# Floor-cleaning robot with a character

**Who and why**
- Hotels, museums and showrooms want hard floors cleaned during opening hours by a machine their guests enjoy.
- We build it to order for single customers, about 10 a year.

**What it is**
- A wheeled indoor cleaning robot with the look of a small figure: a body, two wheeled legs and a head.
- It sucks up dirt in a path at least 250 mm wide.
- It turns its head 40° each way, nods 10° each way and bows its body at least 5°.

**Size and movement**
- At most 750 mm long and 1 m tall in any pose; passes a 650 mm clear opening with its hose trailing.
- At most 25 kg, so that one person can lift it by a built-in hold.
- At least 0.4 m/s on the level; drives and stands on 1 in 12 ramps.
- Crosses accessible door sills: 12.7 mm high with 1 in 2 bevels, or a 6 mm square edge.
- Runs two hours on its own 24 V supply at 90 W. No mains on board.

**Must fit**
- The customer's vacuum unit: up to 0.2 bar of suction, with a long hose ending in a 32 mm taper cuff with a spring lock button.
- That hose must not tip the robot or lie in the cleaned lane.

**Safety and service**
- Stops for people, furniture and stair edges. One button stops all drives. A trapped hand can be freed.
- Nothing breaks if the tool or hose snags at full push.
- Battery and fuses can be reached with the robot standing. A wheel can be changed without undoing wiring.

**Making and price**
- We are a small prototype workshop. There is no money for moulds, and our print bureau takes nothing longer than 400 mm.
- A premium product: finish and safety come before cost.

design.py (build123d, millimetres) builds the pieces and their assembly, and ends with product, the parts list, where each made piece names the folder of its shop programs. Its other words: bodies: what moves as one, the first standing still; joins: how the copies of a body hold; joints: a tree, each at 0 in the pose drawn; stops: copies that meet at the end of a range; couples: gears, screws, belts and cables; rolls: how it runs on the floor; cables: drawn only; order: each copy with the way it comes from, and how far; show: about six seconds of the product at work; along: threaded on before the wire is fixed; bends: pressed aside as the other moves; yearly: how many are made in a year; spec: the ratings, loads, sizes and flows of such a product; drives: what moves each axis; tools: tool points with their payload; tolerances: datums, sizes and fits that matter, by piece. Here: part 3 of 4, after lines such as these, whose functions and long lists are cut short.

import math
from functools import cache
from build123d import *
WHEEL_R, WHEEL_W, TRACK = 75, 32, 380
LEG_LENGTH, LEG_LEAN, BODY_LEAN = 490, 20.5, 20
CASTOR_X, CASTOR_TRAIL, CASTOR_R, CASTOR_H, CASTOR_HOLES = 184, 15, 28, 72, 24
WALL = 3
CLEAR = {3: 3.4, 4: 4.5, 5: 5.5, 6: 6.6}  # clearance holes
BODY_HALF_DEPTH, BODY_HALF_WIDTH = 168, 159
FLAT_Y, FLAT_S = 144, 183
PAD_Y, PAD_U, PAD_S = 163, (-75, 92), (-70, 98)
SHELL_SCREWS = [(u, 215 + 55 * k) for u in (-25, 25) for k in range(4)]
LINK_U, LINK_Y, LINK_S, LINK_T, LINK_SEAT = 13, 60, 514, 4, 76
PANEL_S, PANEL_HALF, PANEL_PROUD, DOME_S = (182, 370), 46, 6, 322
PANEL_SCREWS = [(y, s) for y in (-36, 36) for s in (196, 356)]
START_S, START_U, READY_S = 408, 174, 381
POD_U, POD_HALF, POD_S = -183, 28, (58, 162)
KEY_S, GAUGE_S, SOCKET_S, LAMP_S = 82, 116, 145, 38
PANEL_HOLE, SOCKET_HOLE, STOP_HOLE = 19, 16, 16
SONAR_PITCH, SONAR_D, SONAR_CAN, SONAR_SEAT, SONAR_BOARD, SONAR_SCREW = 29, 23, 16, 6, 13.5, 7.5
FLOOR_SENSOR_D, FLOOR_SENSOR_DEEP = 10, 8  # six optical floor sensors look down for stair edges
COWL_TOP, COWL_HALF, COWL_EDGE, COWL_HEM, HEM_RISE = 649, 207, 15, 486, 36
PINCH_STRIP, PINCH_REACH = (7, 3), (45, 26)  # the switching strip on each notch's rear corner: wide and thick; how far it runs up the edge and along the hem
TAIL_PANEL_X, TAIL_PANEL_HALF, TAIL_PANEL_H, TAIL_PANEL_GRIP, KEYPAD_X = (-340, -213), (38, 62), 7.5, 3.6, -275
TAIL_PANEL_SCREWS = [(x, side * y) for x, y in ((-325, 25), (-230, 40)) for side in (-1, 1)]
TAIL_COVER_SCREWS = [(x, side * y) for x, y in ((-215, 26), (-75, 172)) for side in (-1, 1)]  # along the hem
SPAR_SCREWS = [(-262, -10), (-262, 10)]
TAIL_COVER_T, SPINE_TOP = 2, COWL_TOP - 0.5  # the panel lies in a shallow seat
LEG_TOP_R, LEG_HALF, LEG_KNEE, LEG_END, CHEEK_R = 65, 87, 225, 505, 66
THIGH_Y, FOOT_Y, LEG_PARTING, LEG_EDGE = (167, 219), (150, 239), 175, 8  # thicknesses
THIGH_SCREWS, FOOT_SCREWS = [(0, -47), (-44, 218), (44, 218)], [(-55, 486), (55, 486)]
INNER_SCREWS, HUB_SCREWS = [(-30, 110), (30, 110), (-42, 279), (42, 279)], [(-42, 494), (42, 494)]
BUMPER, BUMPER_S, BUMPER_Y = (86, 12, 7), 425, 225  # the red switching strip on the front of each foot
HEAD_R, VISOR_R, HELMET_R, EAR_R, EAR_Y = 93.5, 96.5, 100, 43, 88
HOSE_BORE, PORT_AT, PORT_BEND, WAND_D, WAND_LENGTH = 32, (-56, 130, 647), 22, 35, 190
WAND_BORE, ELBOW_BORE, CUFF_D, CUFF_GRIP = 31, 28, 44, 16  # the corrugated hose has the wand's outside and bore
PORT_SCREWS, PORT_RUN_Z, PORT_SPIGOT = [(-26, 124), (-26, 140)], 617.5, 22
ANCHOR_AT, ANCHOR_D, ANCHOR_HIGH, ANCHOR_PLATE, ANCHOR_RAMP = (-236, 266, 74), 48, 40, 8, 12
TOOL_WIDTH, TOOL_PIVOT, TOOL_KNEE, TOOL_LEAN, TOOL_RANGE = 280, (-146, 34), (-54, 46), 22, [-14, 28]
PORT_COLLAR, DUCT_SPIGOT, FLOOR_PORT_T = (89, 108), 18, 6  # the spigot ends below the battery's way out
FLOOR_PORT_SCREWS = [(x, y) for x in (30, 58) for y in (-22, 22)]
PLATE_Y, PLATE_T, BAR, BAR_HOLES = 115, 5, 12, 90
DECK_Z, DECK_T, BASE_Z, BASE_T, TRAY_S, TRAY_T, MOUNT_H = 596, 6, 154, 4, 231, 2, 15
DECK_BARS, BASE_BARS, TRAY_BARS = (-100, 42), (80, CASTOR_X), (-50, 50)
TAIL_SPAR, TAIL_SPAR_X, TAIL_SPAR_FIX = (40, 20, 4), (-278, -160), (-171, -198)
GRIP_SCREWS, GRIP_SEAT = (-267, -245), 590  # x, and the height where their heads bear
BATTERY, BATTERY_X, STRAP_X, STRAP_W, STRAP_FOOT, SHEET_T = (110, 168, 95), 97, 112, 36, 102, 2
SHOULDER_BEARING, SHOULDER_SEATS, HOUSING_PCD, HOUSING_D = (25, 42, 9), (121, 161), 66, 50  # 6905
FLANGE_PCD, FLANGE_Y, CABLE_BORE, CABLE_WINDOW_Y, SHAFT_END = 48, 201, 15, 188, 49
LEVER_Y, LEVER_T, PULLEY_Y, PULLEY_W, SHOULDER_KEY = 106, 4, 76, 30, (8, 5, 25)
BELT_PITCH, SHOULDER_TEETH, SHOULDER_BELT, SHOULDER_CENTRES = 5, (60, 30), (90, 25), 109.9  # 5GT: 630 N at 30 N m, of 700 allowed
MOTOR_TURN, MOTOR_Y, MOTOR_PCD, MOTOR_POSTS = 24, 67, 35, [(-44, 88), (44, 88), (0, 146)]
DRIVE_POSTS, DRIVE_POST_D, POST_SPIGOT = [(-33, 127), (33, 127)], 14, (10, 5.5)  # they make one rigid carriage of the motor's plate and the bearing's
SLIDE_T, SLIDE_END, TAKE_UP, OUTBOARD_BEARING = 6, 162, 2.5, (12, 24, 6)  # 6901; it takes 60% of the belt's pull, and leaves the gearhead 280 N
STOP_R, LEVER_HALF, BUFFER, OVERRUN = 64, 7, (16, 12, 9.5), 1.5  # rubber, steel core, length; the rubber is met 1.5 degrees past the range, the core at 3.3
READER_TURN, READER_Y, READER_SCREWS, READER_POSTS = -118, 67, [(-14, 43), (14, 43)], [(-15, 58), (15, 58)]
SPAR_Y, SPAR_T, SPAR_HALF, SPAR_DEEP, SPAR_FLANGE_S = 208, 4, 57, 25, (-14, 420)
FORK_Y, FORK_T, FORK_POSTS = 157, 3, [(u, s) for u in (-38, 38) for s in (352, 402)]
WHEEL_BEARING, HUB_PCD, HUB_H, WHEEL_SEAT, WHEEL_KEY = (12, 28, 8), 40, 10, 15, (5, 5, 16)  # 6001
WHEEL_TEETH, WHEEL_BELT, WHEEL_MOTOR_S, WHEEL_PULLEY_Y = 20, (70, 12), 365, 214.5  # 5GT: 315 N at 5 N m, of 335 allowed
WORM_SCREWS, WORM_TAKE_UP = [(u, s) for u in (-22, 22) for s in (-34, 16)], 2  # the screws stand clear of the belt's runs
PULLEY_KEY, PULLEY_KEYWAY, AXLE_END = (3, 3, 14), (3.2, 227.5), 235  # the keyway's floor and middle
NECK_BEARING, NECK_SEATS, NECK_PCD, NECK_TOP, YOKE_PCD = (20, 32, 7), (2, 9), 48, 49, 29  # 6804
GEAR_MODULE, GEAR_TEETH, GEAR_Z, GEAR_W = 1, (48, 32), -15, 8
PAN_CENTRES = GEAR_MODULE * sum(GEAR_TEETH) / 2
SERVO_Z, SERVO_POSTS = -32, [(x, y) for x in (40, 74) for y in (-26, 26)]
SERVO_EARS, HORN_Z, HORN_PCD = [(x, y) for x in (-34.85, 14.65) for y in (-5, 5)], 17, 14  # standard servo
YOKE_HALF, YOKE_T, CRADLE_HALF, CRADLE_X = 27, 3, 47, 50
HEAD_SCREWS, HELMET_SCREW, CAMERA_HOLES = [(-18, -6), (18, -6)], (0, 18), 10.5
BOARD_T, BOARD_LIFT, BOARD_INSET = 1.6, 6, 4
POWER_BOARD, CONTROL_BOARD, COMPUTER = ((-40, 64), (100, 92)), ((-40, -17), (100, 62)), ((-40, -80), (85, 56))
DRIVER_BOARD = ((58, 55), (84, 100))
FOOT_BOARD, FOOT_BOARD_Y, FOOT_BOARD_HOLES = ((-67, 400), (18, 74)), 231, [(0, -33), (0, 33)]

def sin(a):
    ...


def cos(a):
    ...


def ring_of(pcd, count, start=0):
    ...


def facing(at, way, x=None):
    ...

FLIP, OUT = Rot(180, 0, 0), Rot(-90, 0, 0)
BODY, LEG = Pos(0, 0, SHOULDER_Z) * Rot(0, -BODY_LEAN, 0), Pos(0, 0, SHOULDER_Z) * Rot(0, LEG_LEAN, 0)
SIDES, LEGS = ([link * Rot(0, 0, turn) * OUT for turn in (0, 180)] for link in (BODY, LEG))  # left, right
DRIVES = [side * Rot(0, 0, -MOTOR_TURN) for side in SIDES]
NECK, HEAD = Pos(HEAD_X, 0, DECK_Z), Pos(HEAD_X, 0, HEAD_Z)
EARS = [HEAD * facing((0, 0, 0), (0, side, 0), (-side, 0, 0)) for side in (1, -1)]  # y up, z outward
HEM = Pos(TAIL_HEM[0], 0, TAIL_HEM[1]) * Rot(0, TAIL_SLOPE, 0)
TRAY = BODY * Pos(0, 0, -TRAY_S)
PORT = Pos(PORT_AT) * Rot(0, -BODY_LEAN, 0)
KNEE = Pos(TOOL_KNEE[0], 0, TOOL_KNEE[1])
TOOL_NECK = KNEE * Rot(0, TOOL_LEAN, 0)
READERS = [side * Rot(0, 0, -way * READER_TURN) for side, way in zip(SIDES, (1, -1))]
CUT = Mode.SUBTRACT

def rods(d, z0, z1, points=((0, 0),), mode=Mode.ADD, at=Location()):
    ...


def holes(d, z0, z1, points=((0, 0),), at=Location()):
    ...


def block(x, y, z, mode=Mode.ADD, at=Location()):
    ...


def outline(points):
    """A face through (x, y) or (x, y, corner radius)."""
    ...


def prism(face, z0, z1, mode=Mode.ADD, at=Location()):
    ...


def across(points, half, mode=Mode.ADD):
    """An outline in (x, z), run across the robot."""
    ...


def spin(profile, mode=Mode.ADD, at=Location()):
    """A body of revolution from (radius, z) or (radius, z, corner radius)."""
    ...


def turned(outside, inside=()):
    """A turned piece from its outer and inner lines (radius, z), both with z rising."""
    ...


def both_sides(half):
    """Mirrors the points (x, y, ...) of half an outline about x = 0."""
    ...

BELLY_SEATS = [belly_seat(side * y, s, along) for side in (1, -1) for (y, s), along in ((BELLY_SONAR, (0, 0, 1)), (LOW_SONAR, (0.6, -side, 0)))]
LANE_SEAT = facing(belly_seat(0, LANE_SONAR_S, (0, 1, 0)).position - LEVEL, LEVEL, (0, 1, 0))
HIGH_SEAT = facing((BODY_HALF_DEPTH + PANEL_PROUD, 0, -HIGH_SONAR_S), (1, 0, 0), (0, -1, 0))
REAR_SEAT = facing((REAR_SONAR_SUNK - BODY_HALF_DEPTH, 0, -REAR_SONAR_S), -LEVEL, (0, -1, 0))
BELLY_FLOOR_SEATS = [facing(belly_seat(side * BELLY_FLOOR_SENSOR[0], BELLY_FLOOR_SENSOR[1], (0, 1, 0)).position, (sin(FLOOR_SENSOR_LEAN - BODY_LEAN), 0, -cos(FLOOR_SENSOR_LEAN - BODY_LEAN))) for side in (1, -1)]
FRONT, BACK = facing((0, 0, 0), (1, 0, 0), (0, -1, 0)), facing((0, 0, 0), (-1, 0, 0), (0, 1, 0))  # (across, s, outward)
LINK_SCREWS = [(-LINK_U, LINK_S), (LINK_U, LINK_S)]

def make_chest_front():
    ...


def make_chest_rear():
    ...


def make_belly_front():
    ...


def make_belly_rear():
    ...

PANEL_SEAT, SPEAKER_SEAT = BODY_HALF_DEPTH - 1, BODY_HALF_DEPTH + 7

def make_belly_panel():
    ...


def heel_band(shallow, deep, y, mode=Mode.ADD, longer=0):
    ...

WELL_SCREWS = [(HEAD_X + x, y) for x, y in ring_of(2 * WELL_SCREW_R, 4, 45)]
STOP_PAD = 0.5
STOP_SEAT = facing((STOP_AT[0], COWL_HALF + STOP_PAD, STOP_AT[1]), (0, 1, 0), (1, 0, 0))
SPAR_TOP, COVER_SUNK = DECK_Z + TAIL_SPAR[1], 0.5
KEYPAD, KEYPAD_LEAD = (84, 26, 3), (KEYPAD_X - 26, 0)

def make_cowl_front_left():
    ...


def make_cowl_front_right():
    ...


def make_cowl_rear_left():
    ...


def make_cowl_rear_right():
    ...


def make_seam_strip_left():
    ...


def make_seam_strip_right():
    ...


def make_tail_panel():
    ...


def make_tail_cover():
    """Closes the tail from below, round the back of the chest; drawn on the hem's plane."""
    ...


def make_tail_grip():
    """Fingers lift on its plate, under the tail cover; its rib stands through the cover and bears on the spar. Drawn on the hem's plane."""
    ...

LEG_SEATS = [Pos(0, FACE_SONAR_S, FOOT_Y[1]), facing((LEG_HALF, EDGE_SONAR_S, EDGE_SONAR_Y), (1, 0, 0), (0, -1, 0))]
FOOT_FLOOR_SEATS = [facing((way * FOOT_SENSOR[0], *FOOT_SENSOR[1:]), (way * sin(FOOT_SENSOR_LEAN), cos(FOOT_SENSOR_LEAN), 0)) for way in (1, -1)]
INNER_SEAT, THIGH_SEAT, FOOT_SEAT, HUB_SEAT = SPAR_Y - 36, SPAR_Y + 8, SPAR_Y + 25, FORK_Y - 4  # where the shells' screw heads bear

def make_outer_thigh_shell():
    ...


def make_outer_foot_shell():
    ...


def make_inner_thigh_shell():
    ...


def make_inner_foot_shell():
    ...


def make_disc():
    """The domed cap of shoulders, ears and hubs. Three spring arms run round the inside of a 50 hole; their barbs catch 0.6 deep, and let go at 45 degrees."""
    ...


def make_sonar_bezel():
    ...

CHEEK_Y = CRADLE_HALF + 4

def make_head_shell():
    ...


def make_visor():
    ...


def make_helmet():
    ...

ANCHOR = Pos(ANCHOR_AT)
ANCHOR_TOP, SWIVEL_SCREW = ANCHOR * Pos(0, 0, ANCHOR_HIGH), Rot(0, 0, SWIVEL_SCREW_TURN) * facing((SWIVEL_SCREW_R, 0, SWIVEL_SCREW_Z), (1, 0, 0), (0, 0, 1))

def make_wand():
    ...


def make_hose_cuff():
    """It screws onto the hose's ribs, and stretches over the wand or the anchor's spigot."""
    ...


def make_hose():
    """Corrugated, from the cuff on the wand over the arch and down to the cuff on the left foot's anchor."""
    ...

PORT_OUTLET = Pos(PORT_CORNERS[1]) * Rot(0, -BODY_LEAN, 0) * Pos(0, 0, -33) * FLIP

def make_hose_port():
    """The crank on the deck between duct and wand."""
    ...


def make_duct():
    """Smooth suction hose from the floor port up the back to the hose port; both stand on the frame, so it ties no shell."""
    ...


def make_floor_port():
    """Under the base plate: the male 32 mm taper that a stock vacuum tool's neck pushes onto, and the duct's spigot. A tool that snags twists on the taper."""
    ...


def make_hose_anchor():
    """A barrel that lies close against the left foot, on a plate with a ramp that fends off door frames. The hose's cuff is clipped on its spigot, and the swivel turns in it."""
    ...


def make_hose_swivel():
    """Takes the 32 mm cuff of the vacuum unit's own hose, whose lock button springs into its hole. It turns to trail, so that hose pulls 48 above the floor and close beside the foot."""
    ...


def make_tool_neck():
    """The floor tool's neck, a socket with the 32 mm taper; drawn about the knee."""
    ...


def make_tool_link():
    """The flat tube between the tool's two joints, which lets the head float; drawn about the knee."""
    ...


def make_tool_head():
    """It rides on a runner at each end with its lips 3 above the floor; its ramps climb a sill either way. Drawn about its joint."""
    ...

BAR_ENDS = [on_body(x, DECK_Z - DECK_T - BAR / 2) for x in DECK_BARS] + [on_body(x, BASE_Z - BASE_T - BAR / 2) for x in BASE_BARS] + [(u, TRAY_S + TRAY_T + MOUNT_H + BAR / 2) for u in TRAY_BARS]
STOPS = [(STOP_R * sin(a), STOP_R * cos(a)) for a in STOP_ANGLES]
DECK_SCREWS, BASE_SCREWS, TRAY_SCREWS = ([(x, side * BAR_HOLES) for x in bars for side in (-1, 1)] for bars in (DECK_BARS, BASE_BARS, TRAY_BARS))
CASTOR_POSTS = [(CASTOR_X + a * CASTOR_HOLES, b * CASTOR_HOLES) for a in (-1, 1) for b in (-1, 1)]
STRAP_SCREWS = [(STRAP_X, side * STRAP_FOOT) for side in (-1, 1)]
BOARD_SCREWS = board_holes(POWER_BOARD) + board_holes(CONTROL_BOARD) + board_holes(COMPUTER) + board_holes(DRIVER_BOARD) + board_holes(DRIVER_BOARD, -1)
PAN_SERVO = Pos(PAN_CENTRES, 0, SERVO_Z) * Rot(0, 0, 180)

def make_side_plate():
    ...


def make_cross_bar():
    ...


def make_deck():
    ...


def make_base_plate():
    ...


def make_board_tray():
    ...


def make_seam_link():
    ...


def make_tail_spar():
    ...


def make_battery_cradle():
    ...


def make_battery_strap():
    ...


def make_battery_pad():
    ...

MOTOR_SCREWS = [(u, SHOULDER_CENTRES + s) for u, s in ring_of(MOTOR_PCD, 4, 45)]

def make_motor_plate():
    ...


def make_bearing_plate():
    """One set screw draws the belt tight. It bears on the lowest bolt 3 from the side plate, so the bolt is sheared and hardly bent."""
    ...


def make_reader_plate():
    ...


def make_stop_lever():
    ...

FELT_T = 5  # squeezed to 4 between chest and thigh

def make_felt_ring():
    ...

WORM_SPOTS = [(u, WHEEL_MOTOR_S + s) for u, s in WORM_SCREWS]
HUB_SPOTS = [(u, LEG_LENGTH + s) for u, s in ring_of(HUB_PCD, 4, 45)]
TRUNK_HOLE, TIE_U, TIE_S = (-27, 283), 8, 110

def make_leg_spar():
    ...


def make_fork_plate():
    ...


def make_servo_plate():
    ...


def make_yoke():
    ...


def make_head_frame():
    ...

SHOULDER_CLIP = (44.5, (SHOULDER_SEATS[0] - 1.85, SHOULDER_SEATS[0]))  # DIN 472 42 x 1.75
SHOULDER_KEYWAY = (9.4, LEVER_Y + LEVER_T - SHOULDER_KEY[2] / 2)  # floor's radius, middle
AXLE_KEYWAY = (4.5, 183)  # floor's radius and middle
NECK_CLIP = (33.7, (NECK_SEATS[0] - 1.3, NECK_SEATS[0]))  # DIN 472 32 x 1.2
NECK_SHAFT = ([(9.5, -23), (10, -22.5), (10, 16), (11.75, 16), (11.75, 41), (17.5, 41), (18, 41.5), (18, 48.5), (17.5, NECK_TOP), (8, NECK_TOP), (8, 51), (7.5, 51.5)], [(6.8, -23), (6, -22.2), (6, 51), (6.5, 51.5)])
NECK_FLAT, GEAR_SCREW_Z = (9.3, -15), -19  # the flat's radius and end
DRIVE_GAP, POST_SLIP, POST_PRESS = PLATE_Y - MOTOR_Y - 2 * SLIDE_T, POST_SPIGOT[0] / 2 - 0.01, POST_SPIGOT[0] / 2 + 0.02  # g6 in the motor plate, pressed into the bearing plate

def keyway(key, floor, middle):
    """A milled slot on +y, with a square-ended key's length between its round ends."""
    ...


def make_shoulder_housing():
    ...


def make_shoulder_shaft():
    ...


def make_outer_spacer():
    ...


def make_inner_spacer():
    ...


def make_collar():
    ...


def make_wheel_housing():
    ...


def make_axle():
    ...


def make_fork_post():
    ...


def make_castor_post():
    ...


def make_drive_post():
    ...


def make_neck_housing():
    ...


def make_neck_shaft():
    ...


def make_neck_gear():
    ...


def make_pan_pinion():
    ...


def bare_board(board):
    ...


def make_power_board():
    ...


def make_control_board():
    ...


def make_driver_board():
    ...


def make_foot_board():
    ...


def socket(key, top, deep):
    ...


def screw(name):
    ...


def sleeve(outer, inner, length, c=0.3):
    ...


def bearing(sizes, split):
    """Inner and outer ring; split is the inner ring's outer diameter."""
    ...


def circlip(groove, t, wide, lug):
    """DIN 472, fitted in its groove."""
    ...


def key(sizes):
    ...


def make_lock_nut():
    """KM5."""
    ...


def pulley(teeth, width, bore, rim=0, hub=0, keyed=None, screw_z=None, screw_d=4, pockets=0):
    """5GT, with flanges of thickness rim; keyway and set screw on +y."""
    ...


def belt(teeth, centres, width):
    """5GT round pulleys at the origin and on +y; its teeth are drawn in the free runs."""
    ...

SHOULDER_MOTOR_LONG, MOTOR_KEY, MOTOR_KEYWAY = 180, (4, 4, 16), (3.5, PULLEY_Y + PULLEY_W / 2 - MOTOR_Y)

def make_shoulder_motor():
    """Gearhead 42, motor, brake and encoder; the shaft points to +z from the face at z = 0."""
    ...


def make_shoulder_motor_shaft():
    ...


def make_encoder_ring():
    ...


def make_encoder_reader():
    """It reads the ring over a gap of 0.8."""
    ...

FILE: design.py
WORM_END, WORM_SOCKETS, WORM_SOCKET_LONG = -128, (0, 9), 7  # across its end: the XT30 of the motor, the GH of the encoder


def make_wheel_motor():
    """Worm gearbox, motor and encoder; the shaft points to +z from the face at z = 0."""
    with BuildPart() as piece:
        prism(outline([(-27, -40, 4), (27, -40, 4), (27, 22, 4), (-27, 22, 4)]), -38, 0)
        spin([(0, WORM_END), (15, WORM_END), (15, WORM_END + 13), (17, WORM_END + 13), (18, WORM_END + 14), (18, -40), (0, -40)], at=Pos(0, 0, -19) * OUT)
        for u, (wide, high) in zip(WORM_SOCKETS, ((5.2, 10.2), (4.2, 8.2))):
            block((u - wide / 2, u + wide / 2), (WORM_END - WORM_SOCKET_LONG, WORM_END), (-19 - high / 2, -19 + high / 2))
        rods(16, 0, 2)
        holes(10.1, -20, 3)
        holes(4, -8, 0, WORM_SCREWS)
    return piece.part


def make_wheel_motor_shaft():
    with BuildPart() as piece:
        spin([(0, -20), (5, -20), (5, AXLE_END - SPAR_Y - 0.5), (4.5, AXLE_END - SPAR_Y), (0, AXLE_END - SPAR_Y)])
        keyway(PULLEY_KEY, PULLEY_KEYWAY[0], PULLEY_KEYWAY[1] - SPAR_Y)
    return piece.part


RIM_R = 63


def make_wheel_rim():
    with BuildPart() as piece:
        spin([(WHEEL_SEAT / 2, -20), (8.5, -20), (8.5, -18), (15, -18), (15, -10), (RIM_R - 3, -10), (RIM_R - 3, -15), (RIM_R, -15), (RIM_R, 15), (RIM_R - 3, 15), (RIM_R - 3, -6), (15, -6), (15, 5), (WHEEL_SEAT / 2, 5)])
        block((-WHEEL_KEY[0] / 2, WHEEL_KEY[0] / 2), (0, 9.8), (-20, 20), CUT)
        holes(30, -20, 0, ring_of(76, 6))
    return piece.part


def make_tyre():
    with BuildPart() as piece:
        spin([(RIM_R, -WHEEL_W / 2), (WHEEL_R, -WHEEL_W / 2, 4), (WHEEL_R, WHEEL_W / 2, 4), (RIM_R, WHEEL_W / 2)])
        with Locations((0, 0, -12), (0, 0, 12)), PolarLocations(WHEEL_R, 30):
            Box(4, 4, 14, mode=CUT)  # tread
    return piece.part


def make_castor_plate():
    with BuildPart() as piece:
        prism(outline([(x * 30, y * 30, 6) for x, y in ((-1, -1), (1, -1), (1, 1), (-1, 1))]), -2, 0)
        rods(36, -6, -2)
        rods(10, -12, -6)
        rods(18, -14, -12)
        holes(CLEAR[5], -3, 1, [(x - CASTOR_X, y) for x, y in CASTOR_POSTS])
    return piece.part


def make_castor_fork():
    axle = CASTOR_R - CASTOR_H
    with BuildPart() as piece:
        across([(-18, -6.1), (18, -6.1), (CASTOR_TRAIL + 9, axle - 8, 7), (CASTOR_TRAIL - 7, axle - 8, 7), (-18, -16)], 13)
        block((-40, 40), (-11, 11), (-70, -11.9), CUT)
        rods(38, -11, -6.1)
        holes(10.2, -13, 0)
        rods(6, -15, 15, [(CASTOR_TRAIL, -axle)], at=OUT)
    return piece.part


def make_castor_wheel():
    with BuildPart() as piece:
        spin([(3.05, -10.8), (7, -10.8), (7, -7), (20, -7), (20, -10), (CASTOR_R, -10, 5), (CASTOR_R, 10, 5), (20, 10), (20, 7), (7, 7), (7, 10.8), (3.05, 10.8)])
    return piece.part


def make_servo_case():
    """Standard size; the ears' underside on z = 0, the output on the z axis."""
    with BuildPart() as piece:
        prism(outline([(-30.3, -10, 1), (10.1, -10, 1), (10.1, 10, 1), (-30.3, 10, 1)]), -26.7, 10)
        prism(outline([(-38.3, -10, 2), (18.1, -10, 2), (18.1, 10, 2), (-38.3, 10, 2)]), 0, 2.5)
        rods(13, 10, 11.6)
        holes(6, 8, 12)
        holes(3.6, 0, 3, SERVO_EARS)
    return piece.part


def make_servo_horn():
    """The output spline with its round metal horn."""
    with BuildPart() as piece:
        spin([(0, 8), (2.95, 8), (2.95, 12), (4.5, 12), (4.5, HORN_Z - 3), (10, HORN_Z - 3), (10, HORN_Z), (0, HORN_Z)])
        holes(3, HORN_Z - 3, HORN_Z, ring_of(HORN_PCD, 4))
    return piece.part


def make_idle_pin():
    """ISO 7379 6 x 25: the shoulder ends on z = 0."""
    with BuildPart() as piece:
        spin([(0, -9.5), (2, -9.5), (2.5, -9), (2.5, 0), (2.99, 0), (2.99, 25), (5, 25), (5, 29.5), (0, 29.5)])
        socket(3, 29.5, 2.5)
    return piece.part


def make_idle_bush():
    """Slit, so that its barb springs through an 8 hole; the pin then keeps it spread."""
    with BuildPart() as piece:
        add(turned([(3.7, -4.4), (4.4, -YOKE_T - 0.2), (3.97, -YOKE_T - 0.2), (3.97, 0), (6, 0), (6, 0.8)], [(3.03, -4.4), (3.03, 0.8)]))
        block((-1.3, 1.3), (0, 7), (-5, 1), CUT)
    return piece.part


def make_idle_nut():
    """ISO 7040 M5."""
    with BuildPart() as piece:
        with BuildSketch():
            RegularPolygon(4, 6, major_radius=False)
        extrude(amount=4.7)
        spin([(0, 0), (4, 0), (4.7, 0.55), (4.7, 4.15), (4, 4.7), (0, 4.7)], Mode.INTERSECT)
        spin([(0, 4.7), (3.75, 4.7), (3.75, 5.6), (3.2, 6.2), (0, 6.2)])
        holes(5, 0, 7)
    return piece.part


def make_camera():
    with BuildPart() as piece:
        prism(outline([(x * 15, y * 14, 3) for x, y in ((-1, -1), (1, -1), (1, 1), (-1, 1))]), 0, 12)
        spin([(0, 12), (8, 12), (8, 20), (7, 20), (7, 30), (5.5, 30), (5, 28.5), (0, 29.5)])
        holes(3, 0, 8, ring_of(2 * CAMERA_HOLES, 2))
    return piece.part


def make_sonar():
    with BuildPart() as piece:
        block((-25, 25), (-11, 11), (-SONAR_BOARD - 1.6, -SONAR_BOARD))
        rods(SONAR_CAN, -SONAR_BOARD, -1, ring_of(SONAR_PITCH, 2))
        holes(SONAR_CAN - 3, -2, 0, ring_of(SONAR_PITCH, 2))
        block((16, 24), (-6, 6), (-SONAR_BOARD - 7, -SONAR_BOARD - 1.6))  # socket
        holes(2.4, -20, -10, ring_of(2 * SONAR_SCREW, 2, 90))
    return piece.part


def make_floor_sensor():
    """It looks along +z; its collar bears on the pad inside the shell."""
    r, deep = FLOOR_SENSOR_D / 2, FLOOR_SENSOR_DEEP
    return turned([(r + 1, -deep - 3), (r + 1, -deep), (r, -deep), (r, -2.3), (r - 0.3, -2)])


def make_bumper():
    with BuildPart() as piece:
        Box(*BUMPER, align=(Align.CENTER, Align.CENTER, Align.MIN))
        fillet(piece.edges().filter_by(Axis.Z), 5)
        fillet(piece.edges().group_by(Axis.Z)[-1], 3)
    return piece.part


def make_pinch_strip():
    with BuildPart() as piece:
        heel_band(0, PINCH_STRIP[1], (0, PINCH_STRIP[0]))
    return piece.part


BATTERY_SOCKET_Y, BATTERY_SOCKET_Z = -62, 76


def make_battery():
    with BuildPart() as piece:
        Box(*BATTERY, align=(Align.CENTER, Align.CENTER, Align.MIN))
        fillet(piece.edges(), 5)
        block((-BATTERY[0] / 2 - 7, 0), (BATTERY_SOCKET_Y - 12, BATTERY_SOCKET_Y + 12), (BATTERY_SOCKET_Z - 8, BATTERY_SOCKET_Z + 8))  # socket
    return piece.part


def make_computer():
    with BuildPart() as piece:
        add(bare_board(COMPUTER))
        block((-14, 14), (-14, 14), (BOARD_T, 6))
        for y in range(-13, 14, 4):  # heat sink
            block((-14, 14), (y - 0.6, y + 0.6), (6, 14))
        for y in (-17, 2):
            block((24, 42), (y, y + 15), (BOARD_T, 16))
        block((-30, 18), (21, 26), (BOARD_T, 9))
    return piece.part


def make_rubber_mount():
    with BuildPart() as piece:
        spin([(0, -10), (2, -10), (2, 0), (7.5, 0), (7.5, 2), (6.8, 3), (6.8, MOUNT_H - 3), (7.5, MOUNT_H - 2), (7.5, MOUNT_H), (0, MOUNT_H)])
        holes(4, MOUNT_H - 5, MOUNT_H)
    return piece.part


def panel_part(d, deep, front):
    """A threaded barrel that goes through a panel at z = 0, with the outline (radius, z) of what stands in front."""
    return turned([(d / 2 - 1.5, -deep), (d / 2 - 1.5, -12), (d / 2, -12), (d / 2, 0), *front])


def panel_nut(d, flats, high):
    with BuildPart() as piece:
        with BuildSketch():
            RegularPolygon(flats / 2, 6, major_radius=False)
            Circle(d / 2, mode=CUT)
        extrude(amount=-high)
    return piece.part


STOP_BARREL, STOP_DEEP, SOCKET_FRONT, SOCKET_BACK = 9.5, 28, 11.5, 7.5


def make_stop_button():
    return turned([(STOP_HOLE / 2, -STOP_BARREL), (STOP_HOLE / 2, 0), (10, 0), (10, 5), (6.5, 5), (6.5, 13), (15, 13), (15, 27, 7)])


def make_stop_contacts():
    """They clip onto the button's barrel from behind the panel."""
    with BuildPart() as piece:
        block((-10, 10), (-10, 10), (-STOP_BARREL - 6, -STOP_BARREL))
        block((-8.8, 8.8), (-8.9, 8.9), (-STOP_DEEP, -STOP_BARREL - 6))
    return piece.part


def make_charge_socket():
    """GX16-3; its flange bears on the panel's back at z = 0."""
    r = SOCKET_HOLE / 2
    with BuildPart() as piece:
        spin([(0, -SOCKET_BACK), (r, -SOCKET_BACK), (r, -2.5), (9.5, -2.5), (9.5, 0), (r, 0), (r, SOCKET_FRONT), (6.6, SOCKET_FRONT), (6.6, 1), (0, 1)])
        rods(2, -SOCKET_BACK - 4.5, SOCKET_FRONT - 2, ring_of(7.6, 3, 30))
    return piece.part


def make_key_switch():
    with BuildPart() as piece:
        add(panel_part(PANEL_HOLE, 26, [(11.5, 0), (11.5, 2), (9, 4)]))
        block((-1, 1), (-3.5, 3.5), (0, 4), CUT)
    return piece.part


def make_key():
    """The key with its ring and lanyard, which hangs plumb."""
    with BuildPart() as piece:
        block((-1, 1), (-3.5, 3.5), (0, 6))
        prism(outline([(-9, 5, 3), (9, 5, 3), (9, 22, 6), (-9, 22, 6)]), -1, 1, at=Location(Plane.YZ))
        with Locations((0, 12, 18)):
            Torus(7, 0.9)
        hang = Pos(0, 18.5, 18) * facing((0, 0, 0), (0, cos(BODY_LEAN), sin(BODY_LEAN)))
        spin([(0, 0), (1.2, 0), (1.2, 80), (2.6, 82), (2.6, 92), (1.2, 94), (1.2, 98), (2.4, 100), (2.4, 106), (0, 108)], at=hang)
    return piece.part


def make_gauge():
    with BuildPart() as piece:
        block((-15, 15), (-10, 10), (-14, 0))
        across(both_sides([(14, -WALL - 0.1), (15.7, -WALL - 0.1), (15, -9), (14, -9)]), 3)  # spring catches
        prism(outline([(x * 17, y * 12, 2) for x, y in ((-1, -1), (1, -1), (1, 1), (-1, 1))]), 0, 4)
    return piece.part


def make_lamp():
    with BuildPart() as piece:
        spin([(0, 0), (2.9, 0), (2.9, 1), (2.5, 1), (2.5, 8.6, 2.4), (0, 8.6)])
        for x in (-1.5, 1):
            block((x, x + 0.5), (-0.25, 0.25), (-4, 0))
    return piece.part


def make_keypad():
    with BuildPart() as piece:
        Box(*KEYPAD, align=(Align.CENTER, Align.CENTER, Align.MIN))
        for x in (-26, 0, 26):
            spin([(0, KEYPAD[2]), (8, KEYPAD[2]), (7, KEYPAD[2] + 2, 1), (0, KEYPAD[2] + 2)], at=Pos(x, 0, 0))
    return piece.part


def cable_bush(d):
    """Two barbed rings hold it in a hole of d."""
    r = d / 2
    return turned([(r - 0.4, -7), (r + 0.3, -5), (r, -5), (r, -3.8), (r + 0.3, -2.5), (r, -2.5), (r, 0), (r + 1.5, 0), (r + 1.5, 1.2)], [(r - 0.9, -7), (r - 0.9, 0.4), (r, 1.2)])


def make_cable_tie():
    """3.6 x 1.2, drawn shut through the spar's web round the leg's three cables."""
    with BuildPart() as piece:
        for t, mode in ((1.2, Mode.ADD), (0, CUT)):
            across(both_sides([(TIE_U - 0.6 + t, SPAR_T + t), (TIE_U - 0.6 + t, -2.8 - t / 2), (2, -5.4 - t)]), 1.8, mode)
        block((TIE_U - 0.6, TIE_U + 5.8), (-3.1, 3.1), (-5, -0.4))  # head
    return piece.part


def make_speaker():
    with BuildPart() as piece:
        spin([(0, -5.5), (9, -5.5), (9, -3.5), (19, -2), (20, -2), (20, 0), (18, 0), (5, -1.8), (0, -1)])
    return piece.part


def hose_clip(d):
    with BuildPart() as piece:
        rods(d + 1.4, 0, 9)
        block((-7, 7), (d / 2, d / 2 + 7), (0, 9))  # worm housing
        holes(d, -1, 10)
    return piece.part


# ---------------------------------------------------------------- where the copies stand; left before right

def each(frames, *places):
    return [frame * place for frame in frames for place in places]


def on(points, z, turn=Location()):
    return [Pos(x, y, z) * turn for x, y in points]


def up(z):
    return Pos(0, 0, z)


HERE = [Location()]
MOTORS = each(DRIVES, Pos(0, SHOULDER_CENTRES, MOTOR_Y))
AXLES, WORMS = each(LEGS, Pos(0, LEG_LENGTH, 0)), each(LEGS, Pos(0, WHEEL_MOTOR_S, 0))
BUFFERS = [side * place for side, way in zip(SIDES, (1, -1)) for place in on([(way * u, s) for u, s in STOPS], PLATE_Y, FLIP)]
SONARS = each(LEGS, *LEG_SEATS) + each([BODY], *BELLY_SEATS, LANE_SEAT, HIGH_SEAT, REAR_SEAT)
FOOT_BOARDS = each(LEGS, Pos(*FOOT_BOARD[0], FOOT_BOARD_Y) * Rot(0, 180, 0))
FLOOR_SENSORS = each(LEGS, *FOOT_FLOOR_SEATS) + each([BODY], *BELLY_FLOOR_SEATS)
SLIDES, TUG = (MOTOR_Y, PLATE_Y - SLIDE_T), Pos(0, MOTOR_POSTS[2][1] + 2.5 + 16, SLIDE_T / 2) * OUT
CASTOR = Pos(CASTOR_X, 0, CASTOR_H)
PAN_TURN = Rot(0, 0, 180 / GEAR_TEETH[1])  # a gap of the pinion faces a tooth of the gear
PINION = NECK * Pos(PAN_CENTRES, 0, GEAR_Z) * PAN_TURN
TILT_SERVO = HEAD * facing((0, YOKE_HALF, 0), (0, 1, 0), (0, 0, 1))
CAMERA = HEAD * facing((CRADLE_X, 0, 0), (1, 0, 0), (0, 1, 0))
KEY_SEAT, GAUGE_SEAT, SOCKET_SEAT = each([BODY * BACK], *on([(0, KEY_S), (0, GAUGE_S), (0, SOCKET_S)], -POD_U))
START_SEAT, LAMP_SEAT = BODY * FRONT * Pos(0, START_S, START_U), BODY * BACK * Pos(0, LAMP_S, 171)
READY_SEAT = BODY * FRONT * Pos(0, READY_S, BODY_HALF_DEPTH - WALL - 1)
SPEAKER = BODY * FRONT * Pos(0, DOME_S, SPEAKER_SEAT)
POWER, CONTROL, HOST = each([TRAY], *on([POWER_BOARD[0], CONTROL_BOARD[0], COMPUTER[0]], BOARD_LIFT))
DRIVERS = each([TRAY], *on([(DRIVER_BOARD[0][0], side * DRIVER_BOARD[0][1]) for side in (1, -1)], BOARD_LIFT))
CRADLE_TOP = BASE_Z + SHEET_T
PACK, KEYS = Pos(BATTERY_X, 0, CRADLE_TOP), Pos(KEYPAD_X, 0, SPINE_TOP + TAIL_PANEL_H - KEYPAD[2])

WHEEL_PULLEY_W, WHEEL_PULLEY_HUB = WHEEL_BELT[1] + 3, 5.5
PULLEY_SCREW_Z, WHEEL_SCREW_Z = PULLEY_W / 2, WHEEL_PULLEY_W + WHEEL_PULLEY_HUB / 2

PLACES = {
    "Side plate": each(SIDES[:1], up(PLATE_Y), up(-PLATE_Y - PLATE_T)),
    "Cross bar": on([(x, 0) for x in DECK_BARS], DECK_Z - DECK_T - BAR / 2, OUT) + on([(x, 0) for x in BASE_BARS], BASE_Z - BASE_T - BAR / 2, OUT) + each(SIDES[:1], *on(BAR_ENDS[4:], 0)),
    "Deck": [up(DECK_Z - DECK_T)], "Base plate": [up(BASE_Z - BASE_T)], "Tail spar": [up(DECK_Z)],
    "Battery cradle": [Pos(BATTERY_X, 0, BASE_Z)], "Battery": [PACK], "Battery pad": [Pos(STRAP_X, 0, CRADLE_TOP + BATTERY[2]) * Rot(0, 0, 90)], "Battery strap": [Pos(STRAP_X, 0, CRADLE_TOP) * Rot(0, 0, 90)],
    "Castor post": on(CASTOR_POSTS, CASTOR_H), "Castor plate": [CASTOR], "Castor fork": [CASTOR], "Castor wheel": [Pos(CASTOR_X + CASTOR_TRAIL, 0, CASTOR_R) * OUT],
    "Rubber mount": each([TRAY], *on(TRAY_SCREWS, -TRAY_T - MOUNT_H)), "Board tray": [TRAY * up(-TRAY_T)], "Standoff": each([TRAY], *on(BOARD_SCREWS, -TRAY_T)),
    "Power board": [POWER], "Control board": [CONTROL], "Computer": [HOST], "Driver board": DRIVERS,

    "Shoulder housing": SIDES, "Shoulder shaft": LEGS, "Felt ring": each(SIDES, up((PAD_Y + THIGH_Y[0] - FELT_T) / 2)), "Shoulder circlip": each(SIDES, up(SHOULDER_SEATS[0] - 1.75)),
    "Shoulder bearing inner": each(LEGS, *map(up, SHOULDER_SEATS)), "Shoulder bearing outer": each(SIDES, *map(up, SHOULDER_SEATS)),
    "Outer spacer": each(SIDES, up(SHOULDER_SEATS[0] + SHOULDER_BEARING[2])), "Inner spacer": each(LEGS, up(SHOULDER_SEATS[0] + SHOULDER_BEARING[2])),
    "Collar": each(LEGS, up(LEVER_Y + LEVER_T)), "Stop lever": each(LEGS, up(LEVER_Y)), "Shoulder key": each(LEGS, Pos(0, *SHOULDER_KEYWAY)),
    "Shoulder pulley": each(LEGS, up(PULLEY_Y)), "Lock nut": each(LEGS, up(PULLEY_Y) * FLIP), "Encoder ring": each(LEGS, up(SHAFT_END)), "Stop buffer": BUFFERS, "Stop core": BUFFERS,
    "Motor plate": each(DRIVES, up(SLIDES[0])), "Bearing plate": each(DRIVES, up(SLIDES[1])), "Motor sleeve": each(DRIVES, *on(MOTOR_POSTS, MOTOR_Y + SLIDE_T)), "Motor plate washer": each(DRIVES, *on(MOTOR_POSTS, MOTOR_Y, FLIP)),
    "Drive post": each(DRIVES, *on(DRIVE_POSTS, MOTOR_Y + SLIDE_T)), "Outboard bearing inner": each(MOTORS, up(SLIDES[1] - MOTOR_Y)), "Outboard bearing outer": each(MOTORS, up(SLIDES[1] - MOTOR_Y)),
    "Reader plate": each(READERS, up(READER_Y)), "Reader sleeve": each(READERS, *on(READER_POSTS, READER_Y + 3)), "Encoder reader": each(READERS, up(READER_Y - 10)),
    "Shoulder motor": MOTORS, "Shoulder motor shaft": MOTORS, "Motor key": each(MOTORS, Pos(0, *MOTOR_KEYWAY)), "Motor pulley": each(MOTORS, up(PULLEY_Y - MOTOR_Y)),
    "Shoulder belt": each(DRIVES, up(PULLEY_Y + (PULLEY_W - SHOULDER_BELT[1]) / 2)),

    "Cable bush": each(LEGS, up(SHAFT_END) * FLIP, Pos(0, 15, CABLE_WINDOW_Y) * OUT, Pos(*TRUNK_HOLE, SPAR_Y + SPAR_T)), "Cable tie": each(LEGS, Pos(0, TIE_S, SPAR_Y)),
    "Leg spar": each(LEGS, up(SPAR_Y + SPAR_T) * Rot(0, 180, 0)), "Fork plate": each(LEGS, up(FORK_Y)), "Fork post": each(LEGS, *on(FORK_POSTS, FORK_Y + FORK_T)),
    "Wheel housing": each(AXLES, up(SPAR_Y) * FLIP, up(FORK_Y + FORK_T)),
    "Wheel bearing inner": each(AXLES, up(SPAR_Y - HUB_H), up(FORK_Y + FORK_T + 2)), "Wheel bearing outer": each(AXLES, up(SPAR_Y - HUB_H), up(FORK_Y + FORK_T + 2)),
    "Axle": AXLES, "Wheel key": each(AXLES, Pos(0, *AXLE_KEYWAY)), "Wheel rim": each(AXLES, up(TRACK / 2)), "Tyre": each(AXLES, up(TRACK / 2)),
    "Wheel motor": each(WORMS, up(SPAR_Y)), "Wheel motor shaft": each(WORMS, up(SPAR_Y)),
    "Axle pulley": each(AXLES, up(WHEEL_PULLEY_Y)), "Worm pulley": each(WORMS, up(WHEEL_PULLEY_Y)), "Wheel belt": each(WORMS, up(WHEEL_PULLEY_Y + 1.5)),
    "Axle pulley key": each(AXLES, Pos(0, *PULLEY_KEYWAY)), "Worm pulley key": each(WORMS, Pos(0, *PULLEY_KEYWAY)),

    "Neck housing": [NECK], "Neck shaft": [NECK], "Neck gear": [NECK], "Neck circlip": [NECK * up(NECK_SEATS[0] - 1.2)],
    "Neck bearing inner": each([NECK], *map(up, NECK_SEATS)), "Neck bearing outer": each([NECK], *map(up, NECK_SEATS)),
    "Neck bush": each([NECK], up(NECK_SHAFT[0][-1][1]), up(NECK_SHAFT[0][0][1]) * FLIP), "Servo plate": [NECK * up(SERVO_Z - 3)], "Servo sleeve": each([NECK], *on(SERVO_POSTS, SERVO_Z)), "Pan pinion": [PINION],
    "Servo": [NECK * PAN_SERVO, TILT_SERVO], "Servo horn": [NECK * PAN_SERVO * PAN_TURN, TILT_SERVO],
    "Yoke": [NECK * up(NECK_TOP) * Rot(0, 0, 90)], "Idle pin": [EARS[1] * up(YOKE_HALF)], "Idle nut": [EARS[1] * up(YOKE_HALF - YOKE_T) * FLIP], "Idle bush": [EARS[1] * up(CRADLE_HALF)],
    "Head frame": [HEAD * facing((CRADLE_X, 0, 0), (-1, 0, 0), (0, -1, 0))], "Camera": [CAMERA], "Head shell": [HEAD], "Visor": [HEAD], "Helmet": [HEAD],

    "Chest front": [BODY], "Chest rear": [BODY], "Belly front": [BODY], "Belly rear": [BODY], "Belly panel": [BODY], "Seam link": each(SIDES, Pos(0, LINK_S, LINK_Y)),
    "Cowl front left": HERE, "Cowl front right": HERE, "Cowl rear left": HERE, "Cowl rear right": HERE, "Seam strip left": HERE, "Seam strip right": HERE,
    "Tail panel": [up(SPINE_TOP)], "Tail cover": [HEM * up(COVER_SUNK)], "Tail grip": [HEM],
    "Outer thigh shell": LEGS, "Outer foot shell": LEGS, "Inner thigh shell": LEGS, "Inner foot shell": LEGS,
    "Disc": each(LEGS, up(THIGH_Y[1]) * Rot(0, 0, 210)) + each(AXLES, up(FOOT_Y[0]) * FLIP) + each(EARS, up(EAR_Y) * Rot(0, 0, 30)),
    "Sonar bezel": SONARS, "Sonar": SONARS, "Floor sensor": FLOOR_SENSORS, "Foot board": FOOT_BOARDS, "Pinch strip": [Pos(0, COWL_HALF - PINCH_STRIP[0], 0), Pos(0, -COWL_HALF, 0)],
    "Bumper": [leg * facing((way * LEG_HALF, BUMPER_S, BUMPER_Y), (way, 0, 0), (0, 1, 0)) for leg, way in zip(LEGS, (1, -1))],
    "Start button": [START_SEAT], "Key switch": [KEY_SEAT], "Key": [KEY_SEAT], "Switch nut": each([START_SEAT, KEY_SEAT], up(-WALL)),
    "Charge socket": [SOCKET_SEAT * up(-WALL)], "Socket nut": [SOCKET_SEAT * FLIP], "Stop button": [STOP_SEAT], "Stop button nut": [STOP_SEAT * up(-WALL - STOP_PAD)], "Stop contacts": [STOP_SEAT],
    "Gauge": [GAUGE_SEAT], "Lamp": [LAMP_SEAT], "Ready lamp": [READY_SEAT], "Keypad": [KEYS], "Speaker": [SPEAKER],
    "Hose port": HERE, "Duct": HERE, "Hose clip": [TOOL_NECK * up(PORT_COLLAR[1] + 4), PORT_OUTLET * up(6) * Rot(0, 0, 40)],
    "Wand": [PORT], "Hose cuff": [PORT * up(WAND_LENGTH - CUFF_GRIP), ANCHOR_TOP], "Cuff clip": [ANCHOR_TOP * up(3) * Rot(0, 0, -75)], "Hose": HERE,
    "Hose anchor": HERE, "Hose swivel": [ANCHOR], "Swivel insert": [ANCHOR * SWIVEL_SCREW],
    "Floor port": HERE, "Tool neck": [KNEE], "Tool link": [KNEE], "Tool head": [Pos(TOOL_PIVOT[0], 0, TOOL_PIVOT[1])],
}

SCREWS = {
    "Bar screw": ("ISO7380 M5x16", each(SIDES[:1], *on(BAR_ENDS, PLATE_Y + PLATE_T), *on(BAR_ENDS, -PLATE_Y - PLATE_T, FLIP))),
    "Deck screw": ("ISO7380 M4x12", on(DECK_SCREWS, DECK_Z)),
    "Base screw": ("ISO7380 M4x16", on(BASE_SCREWS[:2], CRADLE_TOP) + on(BASE_SCREWS[2:], BASE_Z)),
    "Strap screw": ("ISO7380 M4x8", on(STRAP_SCREWS, CRADLE_TOP + SHEET_T)),
    "Castor screw": ("ISO7380 M5x12", on(CASTOR_POSTS, CASTOR_H - 2, FLIP)),
    "Castor post screw": ("ISO7380 M5x16", on(CASTOR_POSTS, BASE_Z)),
    "Tray screw": ("ISO7380 M4x6", each([TRAY], *on(TRAY_SCREWS, 0))),
    "Board screw": ("ISO7380 M3x6", each([TRAY], *on(BOARD_SCREWS, BOARD_LIFT + BOARD_T))),
    "Tail spar screw": ("ISO7380 M4x10", on([(x, 0) for x in TAIL_SPAR_FIX], DECK_Z - DECK_T, FLIP)),
    "Tail grip screw": ("ISO7380 M4x10", on([(x, 0) for x in GRIP_SCREWS], GRIP_SEAT, FLIP)),
    "Port screw": ("ISO7380 M4x8", on(PORT_SCREWS, DECK_Z + 3)),
    "Floor port screw": ("ISO7380 M4x10", on(FLOOR_PORT_SCREWS, BASE_Z - BASE_T - FLOOR_PORT_T, FLIP)),
    "Housing screw": ("ISO7380 M5x12", each(SIDES, *on(ring_of(HOUSING_PCD, 6), PLATE_Y, FLIP))),
    "Buffer screw": ("ISO7380 M5x12", each(BUFFERS, up(-PLATE_T) * FLIP)),
    "Motor screw": ("ISO7380 M4x12", each(DRIVES, *on(MOTOR_SCREWS, MOTOR_Y + SLIDE_T))),
    "Motor plate screw": ("ISO4762 M5x55", each(DRIVES, *on(MOTOR_POSTS, MOTOR_Y - 1, FLIP))),
    "Tension screw": ("ISO4026 M3x16", each(DRIVES, up(SLIDES[1]) * TUG)),
    "Reader plate screw": ("ISO4762 M4x55", each(READERS, *on(READER_POSTS, READER_Y, FLIP))),
    "Reader screw": ("ISO7380 M3x16", each(READERS, *on(READER_SCREWS, READER_Y - 10, FLIP))),
    "Motor pulley screw": ("ISO4026 M4x12", each(PLACES["Motor pulley"], Pos(0, MOTOR_KEYWAY[0] + MOTOR_KEY[1] + 12, PULLEY_SCREW_Z) * OUT)),
    "Encoder screw": ("ISO4026 M4x5", each(PLACES["Encoder ring"], Pos(0, 15, 5) * OUT)),
    "Flange screw": ("ISO7380 M5x12", each(LEGS, *on(ring_of(FLANGE_PCD, 6), SPAR_Y + SPAR_T))),
    "Outer hub screw": ("ISO7380 M3x12", each(LEGS, *on(HUB_SPOTS, SPAR_Y + SPAR_T))),
    "Inner hub screw": ("ISO7380 M3x12", each(LEGS, *on(HUB_SPOTS, FORK_Y, FLIP))),
    "Spar post screw": ("ISO7380 M5x12", each(LEGS, *on(FORK_POSTS, SPAR_Y + SPAR_T))),
    "Fork screw": ("ISO7380 M5x12", each(LEGS, *on(FORK_POSTS, FORK_Y, FLIP))),
    "Worm screw": ("ISO7380 M4x10", each(LEGS, *on(WORM_SPOTS, SPAR_Y + SPAR_T))),
    "Axle pulley screw": ("ISO4026 M3x5", each(PLACES["Axle pulley"], Pos(0, PULLEY_KEYWAY[0] + PULLEY_KEY[1] + 5, WHEEL_SCREW_Z) * OUT)),
    "Worm pulley screw": ("ISO4026 M3x5", each(PLACES["Worm pulley"], Pos(0, PULLEY_KEYWAY[0] + PULLEY_KEY[1] + 5, WHEEL_SCREW_Z) * OUT)),
    "Thigh screw": ("ISO7380 M4x8", each(LEGS, *on(THIGH_SCREWS, THIGH_SEAT))),
    "Foot screw": ("ISO7380 M4x25", each(LEGS[1:], *on(FOOT_SCREWS, FOOT_SEAT))),
    "Anchor screw": ("ISO7380 M4x40", each(LEGS[:1], *on(FOOT_SCREWS, FOOT_Y[1] + ANCHOR_PLATE))),
    "Swivel screw": ("ISO7380 M4x12", [ANCHOR * SWIVEL_SCREW]),
    "Foot board screw": ("TAPPING 2.2x6.5", each(FOOT_BOARDS, *on(FOOT_BOARD_HOLES, BOARD_T))),
    "Inner shell screw": ("ISO7380 M4x40", each(LEGS, *on(INNER_SCREWS, INNER_SEAT, FLIP))),
    "Hub shell screw": ("ISO7380 M3x8", each(LEGS, *on(HUB_SCREWS, HUB_SEAT, FLIP))),
    "Sonar screw": ("TAPPING 2.2x6.5", each(SONARS, *on(ring_of(2 * SONAR_SCREW, 2, 90), -SONAR_BOARD - 1.6, FLIP))),
    "Neck screw": ("ISO7380 M3x10", each([NECK], *on(ring_of(NECK_PCD, 4, 45), 5))),
    "Gear screw": ("ISO4026 M4x6", [NECK * Pos(0, NECK_FLAT[0] + 6, GEAR_SCREW_Z) * OUT]),
    "Pinion screw": ("ISO7380 M3x12", each([PINION], *on(ring_of(HORN_PCD, 4), GEAR_W))),
    "Servo screw": ("ISO7380 M3x6", each(PLACES["Servo"], *on(SERVO_EARS, 2.5))),
    "Servo plate screw": ("ISO4762 M3x35", each([NECK], *on(SERVO_POSTS, SERVO_Z - 3, FLIP))),
    "Yoke screw": ("ISO7380 M3x8", each([NECK], *on(ring_of(YOKE_PCD, 4, 45), NECK_TOP + YOKE_T))),
    "Horn screw": ("ISO7380 M3x6", each(EARS[:1], *on(ring_of(HORN_PCD, 4), CRADLE_HALF))),
    "Camera screw": ("ISO7380 M3x8", each([CAMERA], *on(ring_of(2 * CAMERA_HOLES, 2), -YOKE_T, FLIP))),
    "Head screw": ("ISO7380 M3x8", each(EARS, *on(HEAD_SCREWS, CHEEK_Y))),
    "Helmet screw": ("ISO7380 M3x12", each(EARS, *on([HELMET_SCREW], CHEEK_Y + 4))),
    "Shell screw": ("ISO7380 M5x30", each(SIDES, *on(SHELL_SCREWS, FLAT_Y))),
    "Link screw": ("ISO7380 M4x16", each(SIDES, *on(LINK_SCREWS, LINK_SEAT))),
    "Belly panel screw": ("TAPPING 2.9x13", each([BODY * FRONT], *on(PANEL_SCREWS, PANEL_SEAT))),
    "Cowl screw": ("ISO7380 M4x8", on(WELL_SCREWS, DECK_Z + WALL) + on(SPAR_SCREWS, SPAR_TOP + 4)),
    "Tail panel screw": ("TAPPING 2.9x9.5", on(TAIL_PANEL_SCREWS, SPINE_TOP - TAIL_PANEL_GRIP, FLIP)),
    "Tail cover screw": ("TAPPING 2.9x9.5", each([HEM], *on(TAIL_COVER_SCREWS, COVER_SUNK, FLIP))),
}
PLACES.update({name: places for name, (_, places) in SCREWS.items()})


def copies(name, piece=None):
    piece = piece or screw(SCREWS[name][0])
    return [place * piece for place in PLACES[name]]


if __name__ == "__main__":
    shoulder_rings, wheel_rings, neck_rings = bearing(SHOULDER_BEARING, 30.4), bearing(WHEEL_BEARING, 17.1), bearing(NECK_BEARING, 23.8)
    outboard_rings = bearing(OUTBOARD_BEARING, 15.8)
    wheel_pulley = pulley(WHEEL_TEETH, WHEEL_PULLEY_W, 10, rim=1, hub=WHEEL_PULLEY_HUB, keyed=(PULLEY_KEY[0], 6.4), screw_z=WHEEL_SCREW_Z, screw_d=3)
    assembly = Compound(children=[
        *copies("Side plate", make_side_plate()),  # Side plate
        *copies("Cross bar", make_cross_bar()),  # Cross bar
        *copies("Deck", make_deck()),  # Deck
        *copies("Base plate", make_base_plate()),  # Base plate
        *copies("Tail spar", make_tail_spar()),  # Tail spar
        *copies("Battery cradle", make_battery_cradle()),  # Battery cradle
        *copies("Battery", make_battery()),  # Battery
        *copies("Battery pad", make_battery_pad()),  # Battery pad
        *copies("Battery strap", make_battery_strap()),  # Battery strap
        *copies("Castor post", make_castor_post()),  # Castor post
        *copies("Castor plate", make_castor_plate()),  # Castor plate
        *copies("Castor fork", make_castor_fork()),  # Castor fork
        *copies("Castor wheel", make_castor_wheel()),  # Castor wheel
        *copies("Rubber mount", make_rubber_mount()),  # Rubber mount
        *copies("Board tray", make_board_tray()),  # Board tray
        *copies("Standoff", sleeve(4.2, 3, TRAY_T + BOARD_LIFT, 0.1)),  # Standoff
        *copies("Power board", make_power_board()),  # Power board
        *copies("Control board", make_control_board()),  # Control board
        *copies("Computer", make_computer()),  # Computer
        *copies("Driver board", make_driver_board()),  # Driver board
        *copies("Shoulder housing", make_shoulder_housing()),  # Shoulder housing
        *copies("Shoulder shaft", make_shoulder_shaft()),  # Shoulder shaft
        *copies("Felt ring", make_felt_ring()),  # Felt ring
        *copies("Shoulder circlip", circlip(SHOULDER_CLIP[0], 1.75, 4.1, 5.9)),  # Shoulder circlip
        *copies("Shoulder bearing inner", shoulder_rings[0]),  # Shoulder bearing inner
        *copies("Shoulder bearing outer", shoulder_rings[1]),  # Shoulder bearing outer
        *copies("Outer spacer", make_outer_spacer()),  # Outer spacer
        *copies("Inner spacer", make_inner_spacer()),  # Inner spacer
        *copies("Collar", make_collar()),  # Collar
        *copies("Stop lever", make_stop_lever()),  # Stop lever
        *copies("Shoulder key", key(SHOULDER_KEY)),  # Shoulder key
        *copies("Shoulder pulley", pulley(SHOULDER_TEETH[0], PULLEY_W, SHOULDER_BEARING[0], keyed=(SHOULDER_KEY[0], 14.6), pockets=6)),  # Shoulder pulley
        *copies("Lock nut", make_lock_nut()),  # Lock nut
        *copies("Encoder ring", make_encoder_ring()),  # Encoder ring
        *copies("Stop buffer", sleeve(*BUFFER)),  # Stop buffer
        *copies("Stop core", sleeve(BUFFER[1], 5, BUFFER[2])),  # Stop core
        *copies("Motor plate", make_motor_plate()),  # Motor plate
        *copies("Bearing plate", make_bearing_plate()),  # Bearing plate
        *copies("Drive post", make_drive_post()),  # Drive post
        *copies("Outboard bearing inner", outboard_rings[0]),  # Outboard bearing inner
        *copies("Outboard bearing outer", outboard_rings[1]),  # Outboard bearing outer
        *copies("Motor sleeve", sleeve(10, 5.3, DRIVE_GAP)),  # Motor sleeve
        *copies("Motor plate washer", sleeve(10, 5.3, 1, 0.05)),  # Motor plate washer
        *copies("Reader plate", make_reader_plate()),  # Reader plate
        *copies("Reader sleeve", sleeve(8, 4.3, PLATE_Y - READER_Y - 3)),  # Reader sleeve
        *copies("Encoder reader", make_encoder_reader()),  # Encoder reader
        *copies("Shoulder motor", make_shoulder_motor()),  # Shoulder motor
        *copies("Shoulder motor shaft", make_shoulder_motor_shaft()),  # Shoulder motor shaft
        *copies("Motor key", key(MOTOR_KEY)),  # Motor key
        *copies("Motor pulley", pulley(SHOULDER_TEETH[1], PULLEY_W, 12, rim=1.5, keyed=(MOTOR_KEY[0], 7.8), screw_z=PULLEY_SCREW_Z)),  # Motor pulley
        *copies("Shoulder belt", belt(SHOULDER_TEETH, SHOULDER_CENTRES, SHOULDER_BELT[1])),  # Shoulder belt
        *copies("Cable bush", cable_bush(CABLE_BORE)),  # Cable bush
        *copies("Cable tie", make_cable_tie()),  # Cable tie
        *copies("Leg spar", make_leg_spar()),  # Leg spar
        *copies("Fork plate", make_fork_plate()),  # Fork plate
        *copies("Fork post", make_fork_post()),  # Fork post
        *copies("Wheel housing", make_wheel_housing()),  # Wheel housing
        *copies("Wheel bearing inner", wheel_rings[0]),  # Wheel bearing inner
        *copies("Wheel bearing outer", wheel_rings[1]),  # Wheel bearing outer
        *copies("Axle", make_axle()),  # Axle
        *copies("Wheel key", key(WHEEL_KEY)),  # Wheel key
        *copies("Wheel rim", make_wheel_rim()),  # Wheel rim
        *copies("Tyre", make_tyre()),  # Tyre
        *copies("Wheel motor", make_wheel_motor()),  # Wheel motor
        *copies("Wheel motor shaft", make_wheel_motor_shaft()),  # Wheel motor shaft
        *copies("Axle pulley", wheel_pulley),  # Axle pulley
        *copies("Worm pulley", wheel_pulley),  # Worm pulley
        *copies("Axle pulley key", key(PULLEY_KEY)),  # Axle pulley key
        *copies("Worm pulley key", key(PULLEY_KEY)),  # Worm pulley key
        *copies("Wheel belt", belt((WHEEL_TEETH, WHEEL_TEETH), LEG_LENGTH - WHEEL_MOTOR_S, WHEEL_BELT[1])),  # Wheel belt
        *copies("Neck housing", make_neck_housing()),  # Neck housing
        *copies("Neck shaft", make_neck_shaft()),  # Neck shaft
        *copies("Neck gear", make_neck_gear()),  # Neck gear
        *copies("Neck circlip", circlip(NECK_CLIP[0], 1.2, 3.2, 5.4)),  # Neck circlip
        *copies("Neck bearing inner", neck_rings[0]),  # Neck bearing inner
        *copies("Neck bearing outer", neck_rings[1]),  # Neck bearing outer
        *copies("Neck bush", cable_bush(12)),  # Neck bush
        *copies("Servo plate", make_servo_plate()),  # Servo plate
        *copies("Servo sleeve", sleeve(6, 3.2, -SERVO_Z - DECK_T)),  # Servo sleeve
        *copies("Pan pinion", make_pan_pinion()),  # Pan pinion
        *copies("Servo", make_servo_case()),  # Servo
        *copies("Servo horn", make_servo_horn()),  # Servo horn
        *copies("Yoke", make_yoke()),  # Yoke
        *copies("Idle pin", make_idle_pin()),  # Idle pin
        *copies("Idle nut", make_idle_nut()),  # Idle nut
        *copies("Idle bush", make_idle_bush()),  # Idle bush
        *copies("Head frame", make_head_frame()),  # Head frame
        *copies("Camera", make_camera()),  # Camera
        *copies("Head shell", make_head_shell()),  # Head shell
        *copies("Visor", make_visor()),  # Visor
        *copies("Helmet", make_helmet()),  # Helmet
        *copies("Chest front", make_chest_front()),  # Chest front
        *copies("Chest rear", make_chest_rear()),  # Chest rear
        *copies("Belly front", make_belly_front()),  # Belly front
        *copies("Belly rear", make_belly_rear()),  # Belly rear
        *copies("Belly panel", make_belly_panel()),  # Belly panel
        *copies("Seam link", make_seam_link()),  # Seam link
        *copies("Cowl front left", make_cowl_front_left()),  # Cowl front left
        *copies("Cowl front right", make_cowl_front_right()),  # Cowl front right
        *copies("Cowl rear left", make_cowl_rear_left()),  # Cowl rear left
        *copies("Cowl rear right", make_cowl_rear_right()),  # Cowl rear right
        *copies("Seam strip left", make_seam_strip_left()),  # Seam strip left
        *copies("Seam strip right", make_seam_strip_right()),  # Seam strip right
        *copies("Tail panel", make_tail_panel()),  # Tail panel
        *copies("Tail cover", make_tail_cover()),  # Tail cover
        *copies("Tail grip", make_tail_grip()),  # Tail grip
        *copies("Outer thigh shell", make_outer_thigh_shell()),  # Outer thigh shell
        *copies("Outer foot shell", make_outer_foot_shell()),  # Outer foot shell
        *copies("Inner thigh shell", make_inner_thigh_shell()),  # Inner thigh shell
        *copies("Inner foot shell", make_inner_foot_shell()),  # Inner foot shell
        *copies("Disc", make_disc()),  # Disc
        *copies("Sonar bezel", make_sonar_bezel()),  # Sonar bezel
        *copies("Sonar", make_sonar()),  # Sonar
        *copies("Floor sensor", make_floor_sensor()),  # Floor sensor
        *copies("Foot board", make_foot_board()),  # Foot board
        *copies("Bumper", make_bumper()),  # Bumper
        *copies("Pinch strip", make_pinch_strip()),  # Pinch strip
        *copies("Start button", panel_part(PANEL_HOLE, 22, [(11, 0), (11, 1.5), (8, 2), (8, 3)])),  # Start button
        *copies("Key switch", make_key_switch()),  # Key switch
        *copies("Key", make_key()),  # Key
        *copies("Switch nut", panel_nut(PANEL_HOLE, 22, 3)),  # Switch nut
        *copies("Charge socket", make_charge_socket()),  # Charge socket
        *copies("Socket nut", panel_nut(SOCKET_HOLE, 18, 2)),  # Socket nut
        *copies("Stop button", make_stop_button()),  # Stop button
        *copies("Stop button nut", panel_nut(STOP_HOLE, 19, 4)),  # Stop button nut
        *copies("Stop contacts", make_stop_contacts()),  # Stop contacts
        *copies("Gauge", make_gauge()),  # Gauge
        *copies("Lamp", make_lamp()),  # Lamp
        *copies("Ready lamp", make_lamp()),  # Ready lamp
        *copies("Keypad", make_keypad()),  # Keypad
        *copies("Speaker", make_speaker()),  # Speaker
        *copies("Hose port", make_hose_port()),  # Hose port
        *copies("Duct", make_duct()),  # Duct
        *copies("Hose clip", hose_clip(HOSE_BORE + 3)),  # Hose clip
        *copies("Wand", make_wand()),  # Wand
        *copies("Hose cuff", make_hose_cuff()),  # Hose cuff
        *copies("Hose", make_hose()),  # Hose
        *copies("Cuff clip", hose_clip(CUFF_D)),  # Cuff clip
        *copies("Hose anchor", make_hose_anchor()),  # Hose anchor
        *copies("Hose swivel", make_hose_swivel()),  # Hose swivel
        *copies("Swivel insert", turned([(2.5, -8), (2.5, 0)], [(2, -8), (2, 0)])),  # Swivel insert
        *copies("Floor port", make_floor_port()),  # Floor port
        *copies("Tool neck", make_tool_neck()),  # Tool neck
        *copies("Tool link", make_tool_link()),  # Tool link
        *copies("Tool head", make_tool_head()),  # Tool head
        *copies("Bar screw"),  # Bar screw
        *copies("Deck screw"),  # Deck screw
        *copies("Base screw"),  # Base screw
        *copies("Strap screw"),  # Strap screw
        *copies("Castor screw"),  # Castor screw
        *copies("Castor post screw"),  # Castor post screw
        *copies("Tray screw"),  # Tray screw
        *copies("Board screw"),  # Board screw

        *copies("Tail spar screw"),  # Tail spar screw
        *copies("Tail grip screw"),  # Tail grip screw
        *copies("Port screw"),  # Port screw
        *copies("Floor port screw"),  # Floor port screw
